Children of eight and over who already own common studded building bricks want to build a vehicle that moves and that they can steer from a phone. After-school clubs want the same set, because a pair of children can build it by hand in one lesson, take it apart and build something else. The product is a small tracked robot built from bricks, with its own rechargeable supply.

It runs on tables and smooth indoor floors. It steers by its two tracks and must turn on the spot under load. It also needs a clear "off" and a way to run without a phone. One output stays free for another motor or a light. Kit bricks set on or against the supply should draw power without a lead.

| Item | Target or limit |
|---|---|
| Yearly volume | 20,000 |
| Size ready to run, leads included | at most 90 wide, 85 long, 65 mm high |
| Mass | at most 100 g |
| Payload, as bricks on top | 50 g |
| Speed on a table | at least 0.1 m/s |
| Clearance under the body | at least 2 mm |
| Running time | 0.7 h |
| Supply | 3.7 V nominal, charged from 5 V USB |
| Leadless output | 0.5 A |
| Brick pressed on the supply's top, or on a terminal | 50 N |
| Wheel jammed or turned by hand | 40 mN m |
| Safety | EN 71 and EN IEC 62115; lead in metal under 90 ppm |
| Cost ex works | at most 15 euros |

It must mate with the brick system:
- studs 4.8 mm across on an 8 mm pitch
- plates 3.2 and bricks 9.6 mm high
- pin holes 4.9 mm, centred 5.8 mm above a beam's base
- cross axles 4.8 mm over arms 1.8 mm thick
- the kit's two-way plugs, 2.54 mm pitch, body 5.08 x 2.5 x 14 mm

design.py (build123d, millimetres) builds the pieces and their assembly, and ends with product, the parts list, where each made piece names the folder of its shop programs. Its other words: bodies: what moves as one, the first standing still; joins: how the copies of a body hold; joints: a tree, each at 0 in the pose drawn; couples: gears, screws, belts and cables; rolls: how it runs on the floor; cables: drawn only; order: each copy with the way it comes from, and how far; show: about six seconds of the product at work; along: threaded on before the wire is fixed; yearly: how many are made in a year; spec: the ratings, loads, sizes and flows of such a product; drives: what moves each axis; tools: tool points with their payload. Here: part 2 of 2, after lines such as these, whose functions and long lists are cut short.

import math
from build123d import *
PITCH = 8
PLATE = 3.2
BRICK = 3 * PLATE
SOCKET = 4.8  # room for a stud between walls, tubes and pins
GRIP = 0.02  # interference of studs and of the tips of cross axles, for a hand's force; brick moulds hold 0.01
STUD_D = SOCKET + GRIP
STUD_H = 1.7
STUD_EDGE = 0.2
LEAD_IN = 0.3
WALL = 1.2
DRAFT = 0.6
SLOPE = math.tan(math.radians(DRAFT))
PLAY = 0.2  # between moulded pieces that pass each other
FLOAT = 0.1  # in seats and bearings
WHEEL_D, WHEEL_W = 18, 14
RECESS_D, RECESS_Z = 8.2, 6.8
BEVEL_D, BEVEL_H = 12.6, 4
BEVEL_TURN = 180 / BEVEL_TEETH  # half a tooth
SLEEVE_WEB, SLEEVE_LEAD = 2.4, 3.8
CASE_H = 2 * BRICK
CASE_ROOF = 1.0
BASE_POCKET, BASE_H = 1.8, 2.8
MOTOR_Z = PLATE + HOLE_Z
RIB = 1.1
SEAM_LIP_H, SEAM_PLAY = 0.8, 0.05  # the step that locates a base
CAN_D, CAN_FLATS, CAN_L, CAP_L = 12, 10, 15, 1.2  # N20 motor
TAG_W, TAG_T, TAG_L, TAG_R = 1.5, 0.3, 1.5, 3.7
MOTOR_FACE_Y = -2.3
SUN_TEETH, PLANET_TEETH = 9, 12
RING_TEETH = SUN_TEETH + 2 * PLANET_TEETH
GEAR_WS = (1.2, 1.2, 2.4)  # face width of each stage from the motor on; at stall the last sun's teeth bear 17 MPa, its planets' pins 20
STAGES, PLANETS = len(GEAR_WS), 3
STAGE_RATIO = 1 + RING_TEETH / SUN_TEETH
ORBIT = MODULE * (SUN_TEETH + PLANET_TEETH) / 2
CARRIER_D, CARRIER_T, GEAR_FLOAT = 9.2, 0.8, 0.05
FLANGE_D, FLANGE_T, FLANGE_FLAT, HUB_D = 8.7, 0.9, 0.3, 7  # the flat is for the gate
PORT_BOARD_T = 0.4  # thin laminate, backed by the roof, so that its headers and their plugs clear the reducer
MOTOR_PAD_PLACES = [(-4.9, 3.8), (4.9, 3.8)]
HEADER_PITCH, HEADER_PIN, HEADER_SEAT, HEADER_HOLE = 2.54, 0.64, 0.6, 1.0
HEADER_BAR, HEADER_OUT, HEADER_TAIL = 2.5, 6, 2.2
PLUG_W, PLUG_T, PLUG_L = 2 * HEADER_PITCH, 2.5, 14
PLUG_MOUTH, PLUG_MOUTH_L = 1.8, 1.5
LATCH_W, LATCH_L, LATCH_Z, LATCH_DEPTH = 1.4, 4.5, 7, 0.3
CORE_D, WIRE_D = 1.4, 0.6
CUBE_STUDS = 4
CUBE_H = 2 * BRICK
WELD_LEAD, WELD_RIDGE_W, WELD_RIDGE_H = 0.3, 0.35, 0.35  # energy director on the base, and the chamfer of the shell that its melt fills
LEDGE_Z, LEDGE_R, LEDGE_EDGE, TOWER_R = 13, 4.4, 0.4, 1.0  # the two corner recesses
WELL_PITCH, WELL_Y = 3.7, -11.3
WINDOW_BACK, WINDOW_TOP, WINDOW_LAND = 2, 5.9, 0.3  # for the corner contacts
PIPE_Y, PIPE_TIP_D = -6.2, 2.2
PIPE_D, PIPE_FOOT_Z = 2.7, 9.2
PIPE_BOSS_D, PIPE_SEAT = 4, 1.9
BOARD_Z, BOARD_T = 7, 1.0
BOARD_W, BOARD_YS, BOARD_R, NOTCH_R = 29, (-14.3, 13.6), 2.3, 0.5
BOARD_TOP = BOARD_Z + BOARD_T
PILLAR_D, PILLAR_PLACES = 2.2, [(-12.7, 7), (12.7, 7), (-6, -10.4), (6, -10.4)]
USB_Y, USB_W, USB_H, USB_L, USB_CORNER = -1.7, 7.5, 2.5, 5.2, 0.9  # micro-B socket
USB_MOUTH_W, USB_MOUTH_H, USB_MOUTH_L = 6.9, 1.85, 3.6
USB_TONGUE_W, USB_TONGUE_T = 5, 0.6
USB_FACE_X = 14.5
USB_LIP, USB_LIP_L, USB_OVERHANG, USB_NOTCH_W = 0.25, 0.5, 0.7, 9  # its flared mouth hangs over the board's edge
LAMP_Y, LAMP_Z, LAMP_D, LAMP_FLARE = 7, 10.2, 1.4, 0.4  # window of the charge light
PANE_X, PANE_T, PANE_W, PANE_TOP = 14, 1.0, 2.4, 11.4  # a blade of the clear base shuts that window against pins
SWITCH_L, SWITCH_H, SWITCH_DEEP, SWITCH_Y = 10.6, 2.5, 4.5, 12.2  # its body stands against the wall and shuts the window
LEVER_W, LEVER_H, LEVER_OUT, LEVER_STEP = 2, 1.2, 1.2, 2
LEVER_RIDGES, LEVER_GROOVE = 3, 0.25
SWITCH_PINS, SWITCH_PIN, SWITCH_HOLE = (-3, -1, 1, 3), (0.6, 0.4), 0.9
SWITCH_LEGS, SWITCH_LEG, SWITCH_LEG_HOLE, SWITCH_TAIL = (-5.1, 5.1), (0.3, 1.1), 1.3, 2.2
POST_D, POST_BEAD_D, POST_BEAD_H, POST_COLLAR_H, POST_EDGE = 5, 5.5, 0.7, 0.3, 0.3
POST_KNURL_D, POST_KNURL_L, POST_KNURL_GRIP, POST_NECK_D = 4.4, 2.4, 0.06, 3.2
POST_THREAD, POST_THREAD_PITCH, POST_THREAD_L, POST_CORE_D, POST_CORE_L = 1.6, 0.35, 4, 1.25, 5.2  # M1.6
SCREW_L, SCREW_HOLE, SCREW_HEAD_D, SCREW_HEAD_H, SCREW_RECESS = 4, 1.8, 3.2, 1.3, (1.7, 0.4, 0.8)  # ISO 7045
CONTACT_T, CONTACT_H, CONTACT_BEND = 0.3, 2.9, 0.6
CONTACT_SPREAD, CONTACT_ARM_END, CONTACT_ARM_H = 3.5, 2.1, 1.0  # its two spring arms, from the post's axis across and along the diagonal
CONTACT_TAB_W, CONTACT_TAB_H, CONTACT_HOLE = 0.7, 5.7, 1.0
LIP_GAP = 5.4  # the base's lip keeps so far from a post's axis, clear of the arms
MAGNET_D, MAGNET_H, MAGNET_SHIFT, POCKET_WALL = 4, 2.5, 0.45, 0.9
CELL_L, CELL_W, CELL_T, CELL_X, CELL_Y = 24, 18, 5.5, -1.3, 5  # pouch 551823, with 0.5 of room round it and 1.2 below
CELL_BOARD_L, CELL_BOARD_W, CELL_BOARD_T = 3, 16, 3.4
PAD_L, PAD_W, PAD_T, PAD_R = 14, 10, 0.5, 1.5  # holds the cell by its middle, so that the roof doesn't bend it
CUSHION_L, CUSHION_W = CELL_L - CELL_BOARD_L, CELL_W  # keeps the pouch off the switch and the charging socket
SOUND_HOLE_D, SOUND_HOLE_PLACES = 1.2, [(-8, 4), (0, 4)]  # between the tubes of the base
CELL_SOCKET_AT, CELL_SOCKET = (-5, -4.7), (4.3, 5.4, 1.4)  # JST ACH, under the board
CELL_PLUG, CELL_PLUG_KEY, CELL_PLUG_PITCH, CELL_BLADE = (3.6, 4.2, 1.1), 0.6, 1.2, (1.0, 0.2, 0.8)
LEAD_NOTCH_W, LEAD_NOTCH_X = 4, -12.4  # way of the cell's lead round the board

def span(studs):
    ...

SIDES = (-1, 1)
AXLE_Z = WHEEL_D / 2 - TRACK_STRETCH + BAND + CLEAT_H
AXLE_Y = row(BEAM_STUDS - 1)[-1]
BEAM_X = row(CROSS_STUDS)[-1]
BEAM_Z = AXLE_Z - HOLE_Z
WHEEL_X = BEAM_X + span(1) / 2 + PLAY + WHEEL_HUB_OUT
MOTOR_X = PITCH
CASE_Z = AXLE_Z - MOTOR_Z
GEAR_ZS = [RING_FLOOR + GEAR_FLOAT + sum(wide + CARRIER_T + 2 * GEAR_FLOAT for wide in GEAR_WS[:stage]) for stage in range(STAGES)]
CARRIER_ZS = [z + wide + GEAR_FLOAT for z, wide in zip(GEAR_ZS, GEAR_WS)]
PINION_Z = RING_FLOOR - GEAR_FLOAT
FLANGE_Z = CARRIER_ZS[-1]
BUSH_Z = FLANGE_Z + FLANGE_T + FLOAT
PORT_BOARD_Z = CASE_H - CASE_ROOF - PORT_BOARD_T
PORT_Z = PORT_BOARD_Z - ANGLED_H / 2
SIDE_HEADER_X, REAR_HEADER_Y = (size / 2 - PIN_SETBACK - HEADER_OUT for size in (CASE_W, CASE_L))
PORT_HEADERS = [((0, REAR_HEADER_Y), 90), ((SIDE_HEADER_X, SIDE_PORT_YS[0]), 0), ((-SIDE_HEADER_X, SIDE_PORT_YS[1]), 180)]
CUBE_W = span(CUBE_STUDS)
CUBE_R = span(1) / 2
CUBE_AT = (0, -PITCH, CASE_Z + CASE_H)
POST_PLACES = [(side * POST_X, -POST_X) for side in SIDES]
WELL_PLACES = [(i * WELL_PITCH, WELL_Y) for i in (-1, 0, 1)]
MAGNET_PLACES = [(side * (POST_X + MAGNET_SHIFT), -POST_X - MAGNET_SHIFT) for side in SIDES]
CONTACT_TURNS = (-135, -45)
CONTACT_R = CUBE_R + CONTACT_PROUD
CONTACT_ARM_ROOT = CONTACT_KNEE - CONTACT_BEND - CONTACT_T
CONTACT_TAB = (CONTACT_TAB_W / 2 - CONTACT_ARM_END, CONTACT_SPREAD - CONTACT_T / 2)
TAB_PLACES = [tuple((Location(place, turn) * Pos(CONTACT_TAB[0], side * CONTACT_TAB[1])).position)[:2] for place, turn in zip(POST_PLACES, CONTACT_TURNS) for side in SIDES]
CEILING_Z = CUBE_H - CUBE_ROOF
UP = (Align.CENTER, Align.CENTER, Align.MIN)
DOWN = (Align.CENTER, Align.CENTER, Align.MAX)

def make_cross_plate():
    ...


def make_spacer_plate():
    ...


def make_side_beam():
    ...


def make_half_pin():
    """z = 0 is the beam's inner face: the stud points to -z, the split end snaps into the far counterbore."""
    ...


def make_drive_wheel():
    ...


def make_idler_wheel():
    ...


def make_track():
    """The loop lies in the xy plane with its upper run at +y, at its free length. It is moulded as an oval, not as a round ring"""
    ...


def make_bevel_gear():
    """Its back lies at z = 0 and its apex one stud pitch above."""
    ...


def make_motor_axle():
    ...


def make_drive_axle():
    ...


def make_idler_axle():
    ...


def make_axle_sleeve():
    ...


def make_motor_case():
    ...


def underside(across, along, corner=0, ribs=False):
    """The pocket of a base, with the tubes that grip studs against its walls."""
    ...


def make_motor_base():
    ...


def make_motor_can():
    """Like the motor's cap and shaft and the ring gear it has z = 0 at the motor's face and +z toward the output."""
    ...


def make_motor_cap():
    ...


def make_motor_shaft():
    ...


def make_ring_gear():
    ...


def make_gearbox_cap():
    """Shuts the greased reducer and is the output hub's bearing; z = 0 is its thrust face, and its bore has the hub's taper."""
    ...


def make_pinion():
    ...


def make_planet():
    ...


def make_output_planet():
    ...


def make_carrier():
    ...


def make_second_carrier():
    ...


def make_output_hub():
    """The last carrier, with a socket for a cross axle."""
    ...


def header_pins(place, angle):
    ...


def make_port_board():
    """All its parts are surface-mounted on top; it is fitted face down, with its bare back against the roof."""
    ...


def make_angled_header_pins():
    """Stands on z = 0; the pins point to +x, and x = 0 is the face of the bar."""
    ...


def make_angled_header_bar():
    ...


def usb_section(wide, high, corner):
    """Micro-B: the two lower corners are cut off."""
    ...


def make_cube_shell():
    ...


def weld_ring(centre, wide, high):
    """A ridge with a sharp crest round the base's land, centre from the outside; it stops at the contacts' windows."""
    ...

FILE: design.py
def cube_base(welded):
    """As moulded it carries the energy director; as welded, that has melted into a bead at the foot of the lip."""
    pocket = underside(CUBE_STUDS, CUBE_STUDS, SOCKET / 2, ribs=True)
    inside, pillar = CUBE_W - 2 * (WALL + SEAM_PLAY), BOARD_Z - SEAM_PLAY - BASE_H
    ridge = weld_ring(WALL + SEAM_PLAY, 2 * (WELD_LEAD + SEAM_PLAY), WELD_LEAD) if welded else weld_ring((WALL - WELD_LEAD) / 2, WELD_RIDGE_W, WELD_RIDGE_H)
    with BuildPart() as base:
        with BuildSketch():
            RectangleRounded(CUBE_W, CUBE_W, CUBE_R)
        extrude(amount=BASE_H, taper=DRAFT)
        extrude(pocket, BASE_POCKET, mode=Mode.SUBTRACT)
        with BuildSketch(Plane.XY.offset(BASE_H)):
            RectangleRounded(inside, inside, CUBE_R - WALL - SEAM_PLAY)
            RectangleRounded(inside - 2 * RIB, inside - 2 * RIB, CUBE_R - WALL - SEAM_PLAY - RIB, mode=Mode.SUBTRACT)
            with Locations(POST_PLACES):
                Rectangle(2 * LIP_GAP, 2 * LIP_GAP, mode=Mode.SUBTRACT)
        extrude(amount=SEAM_LIP_H)
        add(ridge)
        with Locations([(x, y, BASE_H) for x, y in SOUND_HOLE_PLACES]):
            Hole(SOUND_HOLE_D / 2, BASE_H - BASE_POCKET)
        with Locations([(x, y, BASE_H) for x, y in PILLAR_PLACES]):  # they end just short of the board, so that the weld's force passes it by
            Cone(PILLAR_D / 2, PILLAR_D / 2 - 2 * SLOPE * pillar, pillar, align=UP)
        with BuildSketch(Plane.XY.offset(BASE_H)):
            with Locations((PANE_X, LAMP_Y)):
                Rectangle(PANE_T + FLOAT, PANE_W)
        extrude(amount=PANE_TOP - BASE_H, taper=DRAFT)
        with BuildSketch(Plane.XZ):  # a closed pocket for each magnet, under the head of the post's screw
            bore, high = (MAGNET_D + SEAM_PLAY) / 2, WINDOW_TOP - FLOAT - BASE_H
            Polygon((bore, 0), (bore + POCKET_WALL, 0), (bore + POCKET_WALL - high * SLOPE, high), (bore + LEAD_IN, high), (bore, high - LEAD_IN), align=None)
        cup = revolve(axis=Axis.Z, mode=Mode.PRIVATE)
        with Locations([(x, y, BASE_H) for x, y in MAGNET_PLACES]):
            add(cup)
    return base.part


def make_cube_base():
    return cube_base(welded=True)


def post_outline():
    """Radius and height of a post from its top to its foot; z = 0 is the board's top. The top is a stud and the bead its seat; the collar stands on the shell's ledge."""
    bead, ledge = CUBE_H - BOARD_TOP, LEDGE_Z - BOARD_TOP
    top, rise, knurl, small = bead + STUD_H, (POST_BEAD_D - POST_D) / 2, ledge - POST_KNURL_L, POST_EDGE / 2
    return [(STUD_D / 2 - POST_EDGE, top), (STUD_D / 2, top - POST_EDGE), (STUD_D / 2, bead), (POST_BEAD_D / 2, bead - rise), (POST_BEAD_D / 2, bead - POST_BEAD_H),
            (POST_D / 2, bead - POST_BEAD_H - rise), (POST_D / 2, ledge + POST_COLLAR_H + rise), (POST_BEAD_D / 2, ledge + POST_COLLAR_H), (POST_BEAD_D / 2, ledge),
            (POST_KNURL_D / 2, ledge), (POST_KNURL_D / 2, knurl), (POST_NECK_D / 2, knurl - (POST_KNURL_D - POST_NECK_D) / 2), (POST_NECK_D / 2, small), (POST_NECK_D / 2 - small, 0)]


def make_post():
    outline, point = post_outline(), POST_CORE_D / 2 / math.tan(math.radians(59))
    with BuildPart() as post:
        with BuildSketch(Plane.XZ):
            Polygon((0, outline[0][1]), *outline, (POST_THREAD / 2, 0), (POST_THREAD / 2, POST_THREAD_L), (POST_CORE_D / 2, POST_THREAD_L),
                    (POST_CORE_D / 2, POST_CORE_L), (0, POST_CORE_L + point), align=None)
        revolve(axis=Axis.Z)
    return post.part


def make_post_screw():
    with BuildPart() as screw:
        Cylinder(SCREW_HEAD_D / 2, SCREW_HEAD_H, align=UP)
        fillet(screw.edges().sort_by(Axis.Z)[-1], SCREW_HEAD_H / 2)
        Cylinder(POST_THREAD / 2, SCREW_L, align=DOWN)
        chamfer(screw.edges().sort_by(Axis.Z)[0], POST_THREAD_PITCH / 2)
        with Locations((0, 0, SCREW_HEAD_H)):
            with PolarLocations(0, 2, angular_range=180):
                Box(*SCREW_RECESS, align=DOWN, mode=Mode.SUBTRACT)
    return screw.part


def make_corner_contact():
    """Wraps the corner about the post's axis, with +x along the diagonal toward it. Its two arms are a parallel spring, and a tab at the end of each rises through the board."""
    r, t = CONTACT_R, CONTACT_T
    with BuildPart() as contact:
        with BuildSketch():
            for inset, mode in ((0, Mode.ADD), (t, Mode.SUBTRACT)):
                with BuildSketch(mode=mode) as loop:
                    apex, half = (r - inset) * math.sqrt(2), CONTACT_SPREAD - inset
                    Polygon((apex, 0), (apex - half, half), (-CONTACT_ARM_END, half), (-CONTACT_ARM_END, -half), (apex - half, -half), align=None)
                    fillet(loop.vertices().sort_by(Axis.X)[-1], r - inset)
                    fillet([loop.vertices().sort_by_distance((apex - half, side * half, 0))[0] for side in SIDES], CONTACT_BEND + t - inset)
        extrude(amount=CONTACT_H)
        with Locations((CONTACT_ARM_ROOT, 0, CONTACT_ARM_H)):
            Box(PITCH, PITCH, CONTACT_H, align=(Align.MAX, Align.CENTER, Align.MIN), mode=Mode.SUBTRACT)
        with Locations([(CONTACT_TAB[0], side * CONTACT_TAB[1]) for side in SIDES]):
            Box(CONTACT_TAB_W, t, CONTACT_TAB_H, align=UP)
    return contact.part


def make_magnet():
    with BuildPart() as magnet:
        Cylinder(MAGNET_D / 2, MAGNET_H, align=UP)
        chamfer(magnet.edges().filter_by(GeomType.CIRCLE), STUD_EDGE)
    return magnet.part


def make_light_pipe():
    """z = 0 is the shoulder under the shell's boss."""
    length = CUBE_H - PIPE_SEAT - PIPE_FOOT_Z
    with BuildPart() as pipe:
        Cone(PIPE_D / 2 - 2 * SLOPE * length, PIPE_D / 2, length, align=DOWN)
        Cylinder((PIPE_TIP_D - FLOAT) / 2, PIPE_SEAT, align=UP)
        chamfer(pipe.edges().sort_by(Axis.Z)[-1], STUD_EDGE)
    return pipe.part


def main_board_plan():
    """Notched for the charging socket's lip, for the base's pane and for the cell's lead."""
    front, rear = BOARD_YS
    notches = [(USB_FACE_X - USB_OVERHANG, USB_Y, USB_NOTCH_W), (PANE_X - PANE_T / 2 - FLOAT, LAMP_Y, PANE_W + 3 * PLAY), (LEAD_NOTCH_X, CELL_SOCKET_AT[1], LEAD_NOTCH_W)]
    with BuildSketch() as plan:
        with Locations((0, (front + rear) / 2)):
            RectangleRounded(BOARD_W, rear - front, BOARD_R)
        for x, y, wide in notches:
            with Locations((x + math.copysign(PITCH / 2, x), y)):
                RectangleRounded(PITCH, wide, NOTCH_R, mode=Mode.SUBTRACT)
    return plan.sketch


def make_main_board():
    plan = main_board_plan()
    holes = [(POST_PLACES, SCREW_HOLE), (TAB_PLACES, CONTACT_HOLE), ([p for well in WELL_PLACES for p in header_pins(well, 0)], HEADER_HOLE),
             ([(x, SWITCH_Y) for x in SWITCH_PINS], SWITCH_HOLE), ([(x, SWITCH_Y) for x in SWITCH_LEGS], SWITCH_LEG_HOLE)]
    with BuildPart() as board:
        extrude(plan, BOARD_T)
        for places, d in holes:
            with Locations(places):
                Hole(d / 2)
    return board.part


def make_header_pins():
    with BuildPart() as pins:
        with Locations([(0, side * HEADER_PITCH / 2, -HEADER_TAIL) for side in SIDES]):
            Box(HEADER_PIN, HEADER_PIN, HEADER_TAIL + HEADER_BAR + HEADER_OUT, align=UP)
    return pins.part


def make_header_bar():
    with BuildPart() as bar:
        with BuildSketch():
            Rectangle(HEADER_PITCH, 2 * HEADER_PITCH)
            with GridLocations(0, HEADER_PITCH, 1, 2):
                Rectangle(HEADER_SEAT, HEADER_SEAT, mode=Mode.SUBTRACT)
        extrude(amount=HEADER_BAR)
    return bar.part


def make_switch_body():
    with BuildPart() as body:
        Box(SWITCH_L, SWITCH_DEEP, SWITCH_H, align=UP)
        with Locations((0, SWITCH_DEEP / 2, SWITCH_H / 2)):
            Box(LEVER_W + 2 * LEVER_STEP, 2 * RIB, LEVER_H + FLOAT, mode=Mode.SUBTRACT)
        for places, size in ((SWITCH_PINS, SWITCH_PIN), (SWITCH_LEGS, SWITCH_LEG)):
            with Locations([(x, 0) for x in places]):
                Box(*size, SWITCH_TAIL, align=DOWN)
    return body.part


def make_switch_lever():
    with BuildPart() as lever:
        with Locations((0, SWITCH_DEEP / 2 - RIB + SEAM_PLAY, SWITCH_H / 2)):
            Box(LEVER_W, RIB - SEAM_PLAY + LEVER_OUT, LEVER_H, align=(Align.CENTER, Align.MIN, Align.CENTER))
        with Locations((0, SWITCH_DEEP / 2 + LEVER_OUT, SWITCH_H / 2)):
            with GridLocations((LEVER_W + LEVER_GROOVE) / LEVER_RIDGES, 0, LEVER_RIDGES - 1, 1):
                Box(LEVER_GROOVE, 2 * LEVER_GROOVE, LEVER_H, mode=Mode.SUBTRACT)
    return lever.part


def make_usb_socket():
    """Stands on z = 0 with its mouth at x = 0, toward +x."""
    at = Plane.YZ.location * Pos(0, USB_H / 2)
    shell, mouth = usb_section(USB_W, USB_H, USB_CORNER), usb_section(USB_MOUTH_W, USB_MOUTH_H, USB_CORNER - STUD_EDGE)
    lip = usb_section(USB_W + 2 * USB_LIP, USB_H + 2 * USB_LIP, USB_CORNER)
    with BuildPart() as socket:
        extrude(at * shell, USB_L, dir=(-1, 0, 0))
        extrude(at * lip, USB_LIP_L, dir=(-1, 0, 0))
        extrude(at * mouth, USB_MOUTH_L, dir=(-1, 0, 0), mode=Mode.SUBTRACT)
        with Locations((-RIB, 0, USB_H / 2)):
            Box(USB_MOUTH_L, USB_TONGUE_W, USB_TONGUE_T, align=(Align.MAX, Align.CENTER, Align.MIN))
    return socket.part


def make_cell():
    with BuildPart() as cell:
        with Locations((CELL_BOARD_L / 2, 0)):
            Box(CELL_L - CELL_BOARD_L, CELL_W, CELL_T, align=DOWN)
        fillet(cell.edges().filter_by(Axis.X), 0.3 * CELL_T)
        fillet(cell.faces().sort_by(Axis.X)[-1].edges(), 0.12 * CELL_T)
    return cell.part


def make_cell_protection():
    with BuildPart() as board:
        with Locations(((CELL_BOARD_L - CELL_L) / 2, 0, -CELL_T / 2)):
            Box(CELL_BOARD_L, CELL_BOARD_W, CELL_BOARD_T)
        fillet(board.faces().sort_by(Axis.X)[0].edges(), 0.1 * CELL_T)
    return board.part


def foam(length, wide):
    with BuildPart() as pad:
        with BuildSketch():
            RectangleRounded(length, wide, PAD_R)
        extrude(amount=PAD_T)
    return pad.part


def make_cell_pad():
    return foam(PAD_L, PAD_W)


def make_cell_cushion():
    return foam(CUSHION_L, CUSHION_W)


def cell_plug_plan():
    """Its wires leave toward -x; one inner corner is cut off as the key."""
    length, wide, _ = CELL_PLUG
    with BuildSketch() as plan:
        with Locations((-CELL_SOCKET[0] / 2, 0)):
            Rectangle(length, wide, align=(Align.MIN, Align.CENTER))
        chamfer(plan.vertices().sort_by_distance((length, wide, 0))[0], CELL_PLUG_KEY)
    return plan.sketch


def make_cell_socket():
    """Hangs under z = 0, open below and toward -x."""
    pocket = cell_plug_plan()
    with BuildPart() as socket:
        Box(*CELL_SOCKET, align=DOWN)
        extrude(Pos(Z=-CELL_SOCKET[2]) * pocket, CELL_PLUG[2], mode=Mode.SUBTRACT)
        with Locations((0, 0, CELL_PLUG[2] - CELL_SOCKET[2])):
            with GridLocations(0, CELL_PLUG_PITCH, 1, 3):
                Box(*CELL_BLADE, align=DOWN)
    return socket.part


def make_cell_plug():
    """Its three forks grip the socket's blades."""
    plan, (length, thick, high) = cell_plug_plan(), CELL_BLADE
    with BuildPart() as plug:
        extrude(plan, CELL_PLUG[2])
        with Locations((0, 0, CELL_PLUG[2])):
            with GridLocations(0, CELL_PLUG_PITCH, 1, 3):
                Box(length - GRIP, thick - GRIP, high + FLOAT, align=DOWN, mode=Mode.SUBTRACT)
    return plug.part


def make_lead_plug():
    """Its mating face lies at z = 0, and the cores leave toward +z."""
    with BuildPart() as plug:
        Box(PLUG_T, PLUG_W, PLUG_L, align=UP)
        with GridLocations(0, HEADER_PITCH, 1, 2):
            Box(HEADER_SEAT, HEADER_SEAT, HEADER_OUT + RIB / 2, align=UP, mode=Mode.SUBTRACT)
            with Locations((0, 0, PLUG_L)):
                Box(PLUG_MOUTH, PLUG_MOUTH, PLUG_MOUTH_L, align=DOWN, mode=Mode.SUBTRACT)
            with Locations((PLUG_T / 2, 0, LATCH_Z)):
                Box(2 * LATCH_DEPTH, LATCH_W, LATCH_L, mode=Mode.SUBTRACT)
    return plug.part


# ---- Where the units stand
CUBE = Pos(*CUBE_AT)
ON_BOARD = CUBE * Pos(Z=BOARD_TOP)
BRICKS = [Pos(side * MOTOR_X, 0, CASE_Z) for side in SIDES]
GEAR_MOTORS = [brick * Pos(0, MOTOR_FACE_Y, MOTOR_Z) * Rot(X=90) for brick in BRICKS]
PORT_BOARDS = [brick * Pos(Z=CASE_H - CASE_ROOF) * Rot(Y=180) for brick in BRICKS]
PORTS = [board * Location((*place, PORT_BOARD_T), angle) for board in PORT_BOARDS for place, angle in PORT_HEADERS]
ORBITS = [[[unit * Rot(Z=360 * i / PLANETS) * Pos(ORBIT, 0, z) for i in range(PLANETS)] for z in GEAR_ZS] for unit in GEAR_MOTORS]
CELL_AT = CUBE * Pos(CELL_X, CELL_Y, CEILING_Z - PAD_T)
UNDER_BOARD = CUBE * Pos(Z=BOARD_Z)
CELL_PLUG_AT = UNDER_BOARD * Pos(*CELL_SOCKET_AT, -CELL_SOCKET[2])
CUBE_PLUGS = [ON_BOARD * Pos(side * WELL_PITCH, WELL_Y, HEADER_BAR) for side in SIDES]
MOTOR_PLUGS = [brick * Pos(0, REAR_HEADER_Y, PORT_Z) * Rot(X=-90) * Rot(Z=-90) for brick in BRICKS]


def outward(side, x, y):
    """On an axle line, with +z pointing away from the middle."""
    return Pos(side * x, y, AXLE_Z) * Rot(Y=side * 90)


if __name__ == "__main__":
    side_beam, spacer_plate, half_pin, track = make_side_beam(), make_spacer_plate(), make_half_pin(), make_track()
    drive_wheel, idler_wheel, bevel_gear = make_drive_wheel(), make_idler_wheel(), make_bevel_gear()
    motor_axle, drive_axle, idler_axle = make_motor_axle(), make_drive_axle(), make_idler_axle()
    motor_case, motor_base, port_board = make_motor_case(), make_motor_base(), make_port_board()
    motor_can, motor_cap, motor_shaft = make_motor_can(), make_motor_cap(), make_motor_shaft()
    ring_gear, gearbox_cap, pinion, narrow_planet, output_planet = make_ring_gear(), make_gearbox_cap(), make_pinion(), make_planet(), make_output_planet()
    first_carrier, second_carrier, output_hub = make_carrier(), make_second_carrier(), make_output_hub()
    angled_bar, angled_pins, header_bar, header_pin_pair = make_angled_header_bar(), make_angled_header_pins(), make_header_bar(), make_header_pins()
    post, post_screw, contact, magnet, plug = make_post(), make_post_screw(), make_corner_contact(), make_magnet(), make_lead_plug()
    assembly = Compound(children=[
        *[Pos(side * BEAM_X, 0, BEAM_Z) * side_beam for side in SIDES],  # Side beam
        *[Pos(side * BEAM_X, -AXLE_Y, BEAM_Z + BRICK) * spacer_plate for side in SIDES],  # Spacer plate
        Pos(0, PITCH / 2 - AXLE_Y, BEAM_Z + BRICK + PLATE) * Rot(Z=90) * make_cross_plate(),  # Cross plate-1
        *[outward(side, BEAM_X - span(1) / 2, y) * half_pin for side in SIDES for y in (-PITCH, PITCH)],  # Half pin
        *[outward(side, WHEEL_X, -AXLE_Y) * drive_wheel for side in SIDES],  # Drive wheel
        *[outward(side, WHEEL_X, AXLE_Y) * idler_wheel for side in SIDES],  # Idler wheel
        *[Pos(side * (WHEEL_X + WHEEL_W / 2), 0, AXLE_Z) * Rot(Z=-side * 90) * Rot(X=90) * track for side in SIDES],  # Track
        *[outward(side, MOTOR_X + PITCH - BEVEL_H, -AXLE_Y) * Rot(Y=-90) * drive_axle for side in SIDES],  # Drive axle
        *[outward(side, SLEEVE_WEB / 2, AXLE_Y) * Rot(Y=-90) * idler_axle for side in SIDES],  # Idler axle
        outward(1, 0, AXLE_Y) * make_axle_sleeve(),  # Axle sleeve-1
        *[Pos(side * MOTOR_X, PITCH - AXLE_Y, AXLE_Z) * Rot(X=90) * Rot(Z=BEVEL_TURN) * bevel_gear for side in SIDES],  # Bevel gear
        *[outward(side, MOTOR_X + PITCH, -AXLE_Y) * Rot(X=180) * bevel_gear for side in SIDES],  # Bevel gear
        *[unit * Location((0, 0, FLANGE_Z + FLANGE_T), BEVEL_TURN) * Rot(Y=-90) * motor_axle for unit in GEAR_MOTORS],  # Motor axle
        *[brick * motor_case for brick in BRICKS],  # Motor case
        *[brick * motor_base for brick in BRICKS],  # Motor base
        *[unit * motor_can for unit in GEAR_MOTORS],  # Motor can
        *[unit * motor_cap for unit in GEAR_MOTORS],  # Motor end cap
        *[unit * motor_shaft for unit in GEAR_MOTORS],  # Motor shaft
        *[unit * ring_gear for unit in GEAR_MOTORS],  # Ring gear
        *[unit * Pos(Z=BUSH_Z) * gearbox_cap for unit in GEAR_MOTORS],  # Gearbox cap
        *[unit * Pos(Z=PINION_Z) * pinion for unit in GEAR_MOTORS],  # Pinion
        *[place * Rot(Z=180 / PLANET_TEETH) * narrow_planet for unit in ORBITS for stage in unit[:-1] for place in stage],  # Planet
        *[place * Rot(Z=180 / PLANET_TEETH) * output_planet for unit in ORBITS for place in unit[-1]],  # Output planet
        *[unit * Pos(Z=CARRIER_ZS[0]) * first_carrier for unit in GEAR_MOTORS],  # Carrier
        *[unit * Pos(Z=CARRIER_ZS[1]) * second_carrier for unit in GEAR_MOTORS],  # Second carrier
        *[unit * Pos(Z=FLANGE_Z) * output_hub for unit in GEAR_MOTORS],  # Output hub
        *[place * port_board for place in PORT_BOARDS],  # Port board
        *[place * angled_bar for place in PORTS],  # Port header bar
        *[place * angled_pins for place in PORTS],  # Port header pins
        CUBE * make_cube_shell(),  # Cube shell-1
        CUBE * make_cube_base(),  # Cube base-1
        UNDER_BOARD * make_main_board(),  # Main board-1
        *[ON_BOARD * Pos(*place) * post for place in POST_PLACES],  # Post
        *[UNDER_BOARD * Pos(*place) * Rot(X=180) * post_screw for place in POST_PLACES],  # Post screw
        *[CUBE * Location((*place, BASE_H + FLOAT), turn) * contact for place, turn in zip(POST_PLACES, CONTACT_TURNS)],  # Corner contact
        *[CUBE * Pos(*place, BASE_H) * magnet for place in MAGNET_PLACES],  # Magnet
        CUBE * Pos(0, PIPE_Y, CUBE_H - PIPE_SEAT) * make_light_pipe(),  # Light pipe-1
        *[ON_BOARD * Pos(*place) * header_bar for place in WELL_PLACES],  # Output header bar
        *[ON_BOARD * Pos(*place) * header_pin_pair for place in WELL_PLACES],  # Output header pins
        ON_BOARD * Pos(Y=SWITCH_Y) * make_switch_body(),  # Switch body-1
        ON_BOARD * Pos(Y=SWITCH_Y) * make_switch_lever(),  # Switch lever-1
        ON_BOARD * Pos(USB_FACE_X, USB_Y) * make_usb_socket(),  # USB socket-1
        CELL_AT * make_cell_pad(),  # Cell pad-1
        CELL_AT * Pos(CELL_BOARD_L / 2, 0, -CELL_T - PAD_T) * make_cell_cushion(),  # Cell cushion-1
        CELL_AT * make_cell(),  # Cell-1
        CELL_AT * make_cell_protection(),  # Cell protection-1
        UNDER_BOARD * Pos(*CELL_SOCKET_AT) * make_cell_socket(),  # Cell socket-1
        CELL_PLUG_AT * make_cell_plug(),  # Cell plug-1
        *[place * plug for place in CUBE_PLUGS + MOTOR_PLUGS],  # Lead plug
    ])


# ---- The product
YEARLY = 20000
OUTPUT_RPM = 160
RED, ORANGE, BLUE = "#e52a28 plastic", "#f7902e plastic", "#3b84d0 plastic"
LIGHT_GREY, DARK_GREY, BLACK = "#9ea6aa plastic", "#586166 plastic", "black plastic"
VIOLET_CORE, YELLOW_CORE = "#4c4fb4 plastic", "#f3dc1e plastic"
MOTOR = "brushed DC motor N20, 3.7 V, 16300 rpm, 0.7 mN m and 0.45 A at stall, 1 mm shaft with a flat"
SWITCH = "slide switch SP3T, right angle, 10.6 x 2.5, 2 mm steps, 12 V 0.3 A"
CELL = "lithium polymer pouch cell 551823, 3.7 V, 200 mAh, 10 C, with protection board and thermistor"
HEADER, ANGLED_HEADER = "pin header 1x2, 2.54 mm pitch, straight, 3 A", "pin header 1x2, 2.54 mm pitch, angled, surface mount, 6 mm posts, 3 A"
POM = "acetal (POM)"
# The posts are of lead-free brass (under 90 ppm), as a toy's must be. The cube's base is a clear grade of its shell's ABS, so that the two weld.
MADE = {
    "Side beam": ("ABS", RED), "Cross plate": ("ABS", RED), "Spacer plate": ("ABS", ORANGE), "Half pin": (POM, LIGHT_GREY),
    "Drive wheel": ("ABS", DARK_GREY), "Idler wheel": ("ABS", DARK_GREY), "Track": ("rubber NR", "#1d282d rubber"),
    "Bevel gear": (POM, LIGHT_GREY), "Motor axle": (POM, RED), "Drive axle": (POM, LIGHT_GREY), "Idler axle": (POM, LIGHT_GREY), "Axle sleeve": ("ABS", DARK_GREY),
    "Motor case": ("PC", "clear"), "Motor base": ("PC", "clear"), "Ring gear": ("PA6", "#3a4046 plastic"), "Pinion": ("PA6", "white plastic"),
    "Planet": (POM, "#e8e2cf plastic"), "Output planet": (POM, "#e8e2cf plastic"), "Carrier": ("PA6", "white plastic"), "Second carrier": ("PA6", "white plastic"),
    "Output hub": ("PA6", "#dcdedd plastic"), "Gearbox cap": (POM, "#dcdedd plastic"), "Port board": ("FR4", "green"),
    "Cube shell": ("ABS", BLUE), "Cube base": ("ABS", "clear"), "Main board": ("FR4", "green"), "Post": ("brass C260", "nickel"),
    "Corner contact": ("phosphor bronze", "nickel"), "Light pipe": ("PC", "clear"), "Cell pad": ("foam", "white foam"), "Cell cushion": ("foam", "white foam"),
}
SET = {name: {"set": True} for name in ("Motor case", "Cube base")}  # the pegs of the one are staked, the energy director of the other is melted down
BOUGHT = {
    "Motor can": (MOTOR, "steel", "zinc steel", 7.6), "Motor end cap": (MOTOR, "PA6", "#3a4046 plastic", 0.3), "Motor shaft": (MOTOR, "steel", "steel", 0.1),
    "Port header bar": (ANGLED_HEADER, "PBT-GF30", BLACK, 0.04), "Port header pins": (ANGLED_HEADER, "brass", "gold", 0.08),
    "Output header bar": (HEADER, "PBT-GF30", BLACK, 0.04), "Output header pins": (HEADER, "brass", "gold", 0.08),
    "Switch body": (SWITCH, "steel", "zinc steel", 0.3), "Switch lever": (SWITCH, POM, BLACK, 0.02),
    "USB socket": ("micro-USB B socket, surface mount, 5 V 1.8 A", "stainless steel 304", "stainless steel", 0.25),
    "Cell": (CELL, "foil pouch, lithium polymer", "silver foil", 4.4), "Cell protection": (CELL, "circuit board under polyimide tape", "yellow tape", 0.3),
    "Cell socket": ("board socket 1x3, JST ACH, 1.2 mm pitch, keyed, surface mount, 2 A", "PA6-GF30", "white plastic", 0.03),
    "Cell plug": ("crimp socket plug 1x3, JST ACH, 1.2 mm pitch, keyed, 2 A", "PBT-GF30", "white plastic", 0.03),
    "Magnet": (f"MAGNET {MAGNET_D}x{MAGNET_H}", "neodymium", "nickel", 0.24), "Post screw": (f"ISO7045 M{POST_THREAD}x{SCREW_L}", "steel", "nickel", 0.12),
    "Lead plug": ("crimp socket plug 1x2, 2.54 mm pitch, 3 A", "PA6", BLACK, 0.25),
}
NAMES = ("left", "right")  # seen from the drive end
DOWNWARD = (0, 0, -1)
STALL_TORQUE = 0.04  # N m: a jammed wheel, or one turned by hand


def point(place, *local):
    return [round(v, 3) for v in (place * Pos(*local)).position]


def planets_of(n, stage):
    """Planets of one stage in motor brick n; stage 0 lies at the motor."""
    name, sets_before = ("Planet", (n - 1) * (STAGES - 1) + stage) if stage < STAGES - 1 else ("Output planet", n - 1)
    return [f"{name}-{sets_before * PLANETS + i + 1}" for i in range(PLANETS)]


def hinge(name, on, at, axis):
    return {"name": name, "type": "hinge", "on": on, "moves": name, "at": at, "axis": axis}


def put(*copies, way=(0, 0, 1), travel=20):
    return {"put": list(copies), "from": list(way), "travel": travel}


bodies = {"frame": [], "idler shaft": ["Axle sleeve-1", "Idler axle-1", "Idler axle-2"], "mode switch": ["Switch lever-1"]}
joints = [hinge("idler shaft", "frame", [0, AXLE_Y, AXLE_Z], [1, 0, 0]),
          {"name": "mode switch", "type": "slide", "on": "frame", "moves": "mode switch", "at": point(ON_BOARD, 0, SWITCH_Y + SWITCH_DEEP / 2, SWITCH_H / 2), "axis": [1, 0, 0],
           "range": [-LEVER_STEP, LEVER_STEP], "holds_by": ["Switch lever-1", "Switch body-1"]}]
couples, drives, joins, brick_steps, side_steps = [], [], [], [], []

for n, (name, side, unit) in enumerate(zip(NAMES, SIDES, GEAR_MOTORS), 1):
    drive, idler, output, rotor = (f"{name} {what}" for what in ("drive", "idler", "output", "rotor"))
    pins, ports, out = [f"Half pin-{2 * n - i}" for i in (1, 0)], [3 * n - i for i in (2, 1, 0)], (side, 0, 0)
    carriers = [f"{name} carrier {stage + 1}" for stage in range(STAGES - 1)] + [output]
    carrier_copies = [f"Carrier-{n}", f"Second carrier-{n}", f"Output hub-{n}"]
    suns, sun_copies = [rotor] + carriers[:-1], [f"Pinion-{n}"] + carrier_copies[:-1]
    bodies |= {drive: [f"Drive wheel-{n}", f"Drive axle-{n}", f"Bevel gear-{n + 2}"], idler: [f"Idler wheel-{n}"], rotor: [f"Motor shaft-{n}", f"Pinion-{n}"]}
    bodies |= {body: [copy] for body, copy in zip(carriers, carrier_copies)}
    bodies[output] += [f"Motor axle-{n}", f"Bevel gear-{n}"]
    joints += [hinge(drive, "frame", [side * BEAM_X, -AXLE_Y, AXLE_Z], [1, 0, 0]), hinge(idler, "idler shaft", [side * (WHEEL_X + RECESS_Z / 2), AXLE_Y, AXLE_Z], [1, 0, 0]),
               hinge(rotor, "frame", point(unit, 0, 0, 0), [0, 1, 0])]
    couples += [{"follows": idler, "drive": drive, "between": [f"Drive wheel-{n}", f"Idler wheel-{n}"], "belt": f"Track-{n}"},
                {"follows": output, "drive": drive, "ratio": -side, "between": [f"Bevel gear-{n}", f"Bevel gear-{n + 2}"]}]
    for stage in reversed(range(STAGES)):
        joints.append(hinge(carriers[stage], "frame", point(unit, 0, 0, CARRIER_ZS[stage] + CARRIER_T / 2), [0, 1, 0]))
        for i, copy in enumerate(planets_of(n, stage)):
            planet_body = f"{name} planet {stage + 1}{'abc'[i]}"
            bodies[planet_body] = [copy]
            joints.append(hinge(planet_body, carriers[stage], point(ORBITS[n - 1][stage][i], 0, 0, GEAR_WS[stage] / 2), [0, 1, 0]))
            couples.append({"follows": planet_body, "drive": carriers[stage], "ratio": -RING_TEETH / PLANET_TEETH, "between": [copy, f"Ring gear-{n}"], "planet": True})
        couples.append({"follows": suns[stage], "drive": carriers[stage], "ratio": STAGE_RATIO, "between": [sun_copies[stage], planets_of(n, stage)[0]], "planet": True})
    # The hub gives 46 mN m at stall (0.7 x 101.6 x 0.65) and 15 rated. Its greased bush and the bevel pair pass 0.82 of that, and the dry axle bearings take
    # 6 under the track's pull: 6 rated at the wheel. The track slips at 18, before the motor stalls. A skid turn with the payload asks 3; the speed is without load.
    drives.append({"joint": drive, "by": [f"Motor can-{n}", f"Motor shaft-{n}"], "rated": 0.006, "peak": 0.018, "speed": OUTPUT_RPM * 6, "brake": False})
    joins += [[a, b, "press"] for a, b in (
        (f"Spacer plate-{n}", f"Side beam-{n}"), ("Cross plate-1", f"Spacer plate-{n}"), ("Cube base-1", f"Motor case-{n}"), *[(pin, f"Motor case-{n}") for pin in pins],
        (f"Drive axle-{n}", f"Drive wheel-{n}"), (f"Drive axle-{n}", f"Bevel gear-{n + 2}"), (f"Motor axle-{n}", f"Output hub-{n}"), (f"Motor axle-{n}", f"Bevel gear-{n}"),
        (f"Idler axle-{n}", "Axle sleeve-1"), (f"Motor shaft-{n}", f"Pinion-{n}"), (f"Motor can-{n}", f"Ring gear-{n}"), (f"Gearbox cap-{n}", f"Ring gear-{n}"), (f"Post-{n}", "Cube shell-1"),
        (f"Lead plug-{n}", f"Output header pins-{2 * n - 1}"), (f"Lead plug-{n + 2}", f"Port header pins-{ports[0]}"))]  # the plugs hold by sprung contacts
    joins += [[pin, f"Side beam-{n}", "snap"] for pin in pins] + [[f"Motor case-{n}", f"Port board-{n}", "stake"], [f"Magnet-{n}", "Cube base-1", "glue"]]
    joins += [[f"Motor base-{n}", f"Motor case-{n}", "snap"], [f"Corner contact-{n}", "Main board-1", "solder"]] + [[f"Port header pins-{k}", f"Port board-{n}", "solder"] for k in ports]
    # The reducer is stacked in the open, pins up and greased, each planet onto its pin; the ring goes over the stack, and the motor's pinion in through its floor.
    rear = (0, 1, 0)
    reducer = [{"put": [f"Gearbox cap-{n}"]}]
    for stage in reversed(range(STAGES)):
        reducer += [put(carrier_copies[stage], way=rear), put(*planets_of(n, stage), way=rear)]
    brick_steps += [
        {"group": f"{name} motor", "steps": [{"put": [f"Motor can-{n}", f"Motor end cap-{n}", f"Motor shaft-{n}"]}, put(f"Pinion-{n}", way=(0, -1, 0))]},
        {"group": f"{name} gear motor", "steps": reducer + [put(f"Ring gear-{n}", way=rear), put(f"@{name} motor", way=rear)]},
        {"group": f"{name} ports", "steps": [{"put": [f"Port board-{n}"]}] + [put(f"Port header bar-{k}", f"Port header pins-{k}", way=DOWNWARD, travel=8) for k in ports]},
        # Board and motor are wired on the bench; the wires are long enough for the motor to lie beside the case while the board is staked.
        {"group": f"{name} motor brick", "steps": [{"put": [f"Motor case-{n}"]}, put(f"@{name} ports", way=DOWNWARD), put(f"@{name} gear motor", way=DOWNWARD), put(f"Motor base-{n}", way=DOWNWARD),
                                                   put(f"Motor axle-{n}", way=(0, -1, 0)), put(f"Bevel gear-{n}", way=(0, -1, 0))]},
        {"group": f"{name} axle", "steps": [{"put": [f"Drive axle-{n}"]}, put(f"Bevel gear-{n + 2}", way=(-side, 0, 0))]}]
    side_steps.append([{"put": [f"Side beam-{n}"]}, put(*pins, way=(-side, 0, 0)), put(f"@{name} axle", way=(-side, 0, 0), travel=30), put(f"Drive wheel-{n}", way=out),
                       put(f"@{name} motor brick", way=(-side, 0, 0)), put(f"Spacer plate-{n}")])
joins += [["Cube base-1", "Cross plate-1", "press"], ["Cube base-1", "Cube shell-1", "weld"], ["Light pipe-1", "Cube shell-1", "glue"], ["Cell pad-1", "Cube shell-1", "glue"], ["Cell-1", "Cell pad-1", "glue"]]
joins += [["Cell cushion-1", "Cell-1", "glue"], ["Cell plug-1", "Cell socket-1", "press"]]
joins += [[copy, "Main board-1", "solder"] for copy in ("Output header pins-1", "Output header pins-2", "Output header pins-3", "Switch body-1", "USB socket-1", "Cell socket-1")]
joins += [[f"{kind} header bar-{k + 1}", f"{kind} header pins-{k + 1}", "press"] for kind, places in (("Port", PORTS), ("Output", WELL_PLACES)) for k in range(len(places))]
joins += [["Cell protection-1", "Cell-1", "solder"]]  # bought with the cell, on its tabs
# The board is soldered and tested complete; nothing is soldered inside the shell. The cell's lead hangs out past the board's notch, and is plugged in last.
cube_steps = [
    {"group": "board", "steps": [{"put": ["Main board-1"]}, put("USB socket-1"), put("Cell socket-1", way=DOWNWARD), put("Switch body-1", "Switch lever-1"),
                                 *(put(f"Output header bar-{k}", f"Output header pins-{k}") for k in (1, 2, 3)), put("Corner contact-1", "Corner contact-2", way=DOWNWARD)]},
    {"group": "cube floor", "steps": [{"put": ["Cube base-1"]}, put("Magnet-1", "Magnet-2")]},
    {"group": "cube", "steps": [{"put": ["Cube shell-1"]}, put("Light pipe-1", way=DOWNWARD), put("Cell pad-1", way=DOWNWARD), put("Cell-1", "Cell protection-1", way=DOWNWARD), put("Cell cushion-1", way=DOWNWARD),
                                {"put": ["@board"], "turn": {"at": point(ON_BOARD, 0, CUBE_W / 2 - WALL, PLAY), "axis": [1, 0, 0], "angle": 30}, "path": [[0, -1, 0], [0, 0, -25]]},
                                put("Post-1", "Post-2"), put("Post screw-1", "Post screw-2", way=DOWNWARD), put("Cell plug-1", way=DOWNWARD), put("@cube floor", way=DOWNWARD)]}]
order = brick_steps + cube_steps + [{"group": "right side", "steps": side_steps[1]}] + side_steps[0] + [
    put("@right side", way=(1, 0, 0)), put("Cross plate-1"), put("@cube"),
    {"group": "left idler", "steps": [{"put": ["Idler axle-1"]}, put("Idler wheel-1", way=(1, 0, 0), travel=40)]},
    {"group": "right idler", "steps": [{"put": ["Idler axle-2"]}, put("Idler wheel-2", way=(-1, 0, 0), travel=40)]},
    put("Axle sleeve-1", way=(0, 1, 0)), put("@left idler", way=(-1, 0, 0), travel=40), put("@right idler", way=(1, 0, 0), travel=40),
    put("Track-1", way=(-1, 0, 0)), put("Track-2", way=(1, 0, 0)), put("Lead plug-1", "Lead plug-2"), put("Lead plug-3", "Lead plug-4", way=(0, 1, 0))]


def cable(d, finish, start, via, end):
    """start and end are (point, direction); in between the cable runs smoothly through via."""
    points = [start[0], *via, end[0]]
    unit = lambda a, b: (Vector(*b) - Vector(*a)).normalized()
    ways = [start[1], *([round(v, 3) for v in (unit(a, b) + unit(b, c)).normalized()] for a, b, c in zip(points, points[1:], points[2:])), end[1]]
    return {"d": d, "finish": finish, "through": [["frame", list(p), list(w)] for p, w in zip(points, ways)]}


# Supply: one cell, 3.7 V, 2 A at most, through its protection board, three wires (plus, minus, thermistor) and a keyed plug to the main board.
#   VBAT 3.7 V: charged at 0.2 A from the USB socket's 5 V; feeds the power transistor that the mode switch turns on.
#   VM 3.7 V, 1.5 A: three H-bridges of 1.8 A, the status light, the sounder and the regulator. The switch's middle position cuts it: that is the stop.
#   +3V0 3 V, 20 mA: radio controller and the bridges' logic.
# Left motor: bridge A, output header 1, left twin lead, rear port, port board, two wires; 0.45 A at stall. Bridge A also feeds the posts and corner contacts:
#   in battery mode with the polarity that the shell marks, in radio mode as the phone commands it.
# Right motor: bridge C, output header 3, right twin lead, likewise. Bridge B and output header 2 are free. There are no brakes, encoders or fans.
# The sounder is heard through two holes in the base and the gaps round the corner contacts. Each twin lead is a pair of single cores
LEAD_ARCHES = [  # left violet, left yellow, right violet, right yellow
    [(-5.4, -19.2, 53.0), (-8.2, -11, 56.6), (-9.9, 1, 54.0), (-11.0, 14, 48.5), (-11.5, 27, 40.5), (-10.8, 34, 29), (-9.6, 30.5, 21)],
    [(-3.4, -16.6, 52.4), (-5.7, -10, 55.6), (-8.0, 1, 53.7), (-9.4, 14, 48.2), (-9.9, 27, 40.2), (-9.0, 33.6, 29), (-7.3, 30.2, 21)],
    [(5.1, -19.2, 53.0), (7.5, -11, 56.6), (8.9, 1, 54.2), (9.3, 14, 48.5), (9.4, 27, 40.5), (8.6, 34, 29), (7.2, 30.5, 21)],
    [(5.6, -16.8, 52.0), (8.7, -10, 55.6), (10.3, 1, 53.6), (10.8, 14, 48.2), (10.9, 27, 40.2), (10.3, 33.6, 29), (9.4, 30.2, 21)]]
cables = []
for i, arch in enumerate(LEAD_ARCHES):
    start, end, core = CUBE_PLUGS[i // 2], MOTOR_PLUGS[i // 2], SIDES[i % 2] * HEADER_PITCH / 2
    seat = PLUG_L - PLUG_MOUTH_L
    cables.append(cable(CORE_D, (VIOLET_CORE, YELLOW_CORE)[i % 2], (point(start, 0, core, seat), (0, 0, 1)), [point(start, 0, core, PLUG_L + PLAY), *arch, point(end, 0, core, PLUG_L + PLAY)], (point(end, 0, core, seat), (0, -1, 0))))
MOTOR_WIRE_LOOP = [(5.3, 3.1, 15.3), (5.6, 0.8, 13.8), (5.7, -0.1, 11.8), (5.7, 0.7, 10.0), (5.7, 2.6, 9.3), (5.7, 5, 9.4), (5.7, 8.5, 9.7), (5.7, 11.3, 9.8)]  # slack, laid beside the motor
MOTOR_WIRE_ENDS = ([(5.3, 13.4, 8.5), (3.2, 13.6, 5.9)], [(5.1, 13.3, 10.7), (3.0, 13.7, 12.3)])  # to the lower and the upper tag
for brick in BRICKS:
    for (x, y), side, ends, finish in zip(MOTOR_PAD_PLACES, SIDES, MOTOR_WIRE_ENDS, ("red plastic", BLACK)):
        via = [point(brick, side * px, py, pz) for px, py, pz in MOTOR_WIRE_LOOP + ends]
        tag = point(brick, side * TAG_W / 2, MOTOR_FACE_Y + CAN_L + TAG_L / 2, MOTOR_Z + side * TAG_R)
        cables.append(cable(WIRE_D, finish, (point(brick, x, y, PORT_BOARD_Z), DOWNWARD), via, (tag, (-side, 0, 0))))
CELL_LEAD = [(-13.3, 0.3, 9.7), (-13.7, 0, 6.8), (-13.0, 0, 5.1), (-11.2, 0, 4.6), (-9.2, 0, 5.5)]  # x, share of the way back to the cell, z: round the board's edge, with slack
for i, finish in zip((-1, 0, 1), ("red plastic", BLACK, "white plastic")):
    across, back = i * CELL_PLUG_PITCH, CELL_Y - CELL_BOARD_W / 2 + 1.5 * CELL_PLUG_PITCH - CELL_SOCKET_AT[1]
    start = point(CUBE, CELL_X - CELL_L / 2 + WIRE_D, CELL_SOCKET_AT[1] + back + across, CEILING_Z - PAD_T - (CELL_T + CELL_BOARD_T) / 2)
    via = [point(CUBE, x, CELL_SOCKET_AT[1] + share * back + across, z) for x, share, z in CELL_LEAD]
    cables.append(cable(WIRE_D, finish, (start, DOWNWARD), via, (point(CELL_PLUG_AT, -CELL_SOCKET[0] / 2, across, CELL_PLUG[2] / 2), (1, 0, 0))))

product = {
    "name": "Brick-built tracked robot with radio battery cube",
    "yearly": YEARLY,
    "pieces": {**{name: {"folder": name.lower().replace(" ", "_"), "material": material, "finish": finish, **SET.get(name, {})} for name, (material, finish) in MADE.items()},
               **{name: {"bought": what, "material": material, "finish": finish, "grams": grams} for name, (what, material, finish, grams) in BOUGHT.items()}},
    "bodies": bodies,
    "joins": joins,
    "joints": joints,
    "couples": couples,
    "drives": drives,
    "rolls": {"along": [0, -1, 0], "wheels": [["left drive", "Drive wheel-1"], ["right drive", "Drive wheel-2"]]},
    "tools": [{"on": "Cube shell-1", "at": point(CUBE, 0, 0, CUBE_H), "payload_kg": 0.05}],
    "cables": cables,
    "order": order,
    "show": [{"move": {"mode switch": LEVER_STEP}, "seconds": 0.5}, {"move": {"roll": 150}, "seconds": 2.5}, {"move": {"roll": 0}, "seconds": 2.5}, {"move": {"mode switch": 0}, "seconds": 0.5}],
    "spec": {"size": [78, 72, 47], "grams": 76, "volts": 3.7, "run_hours": 0.7,  # mass and running time are estimates from volumes, materials and the cell
             "loads": [{"on": "Cube shell-1", "newtons": 50, "way": list(DOWNWARD), "at": point(CUBE, 0, 0, CUBE_H)},  # a brick is pressed on
                       {"on": "Post-1", "newtons": 50, "way": list(DOWNWARD), "at": point(CUBE, *POST_PLACES[0], CUBE_H + STUD_H)},  # or lands on a post
                       *({"joint": drive["joint"], "newton_metres": STALL_TORQUE} for drive in drives)]},
}
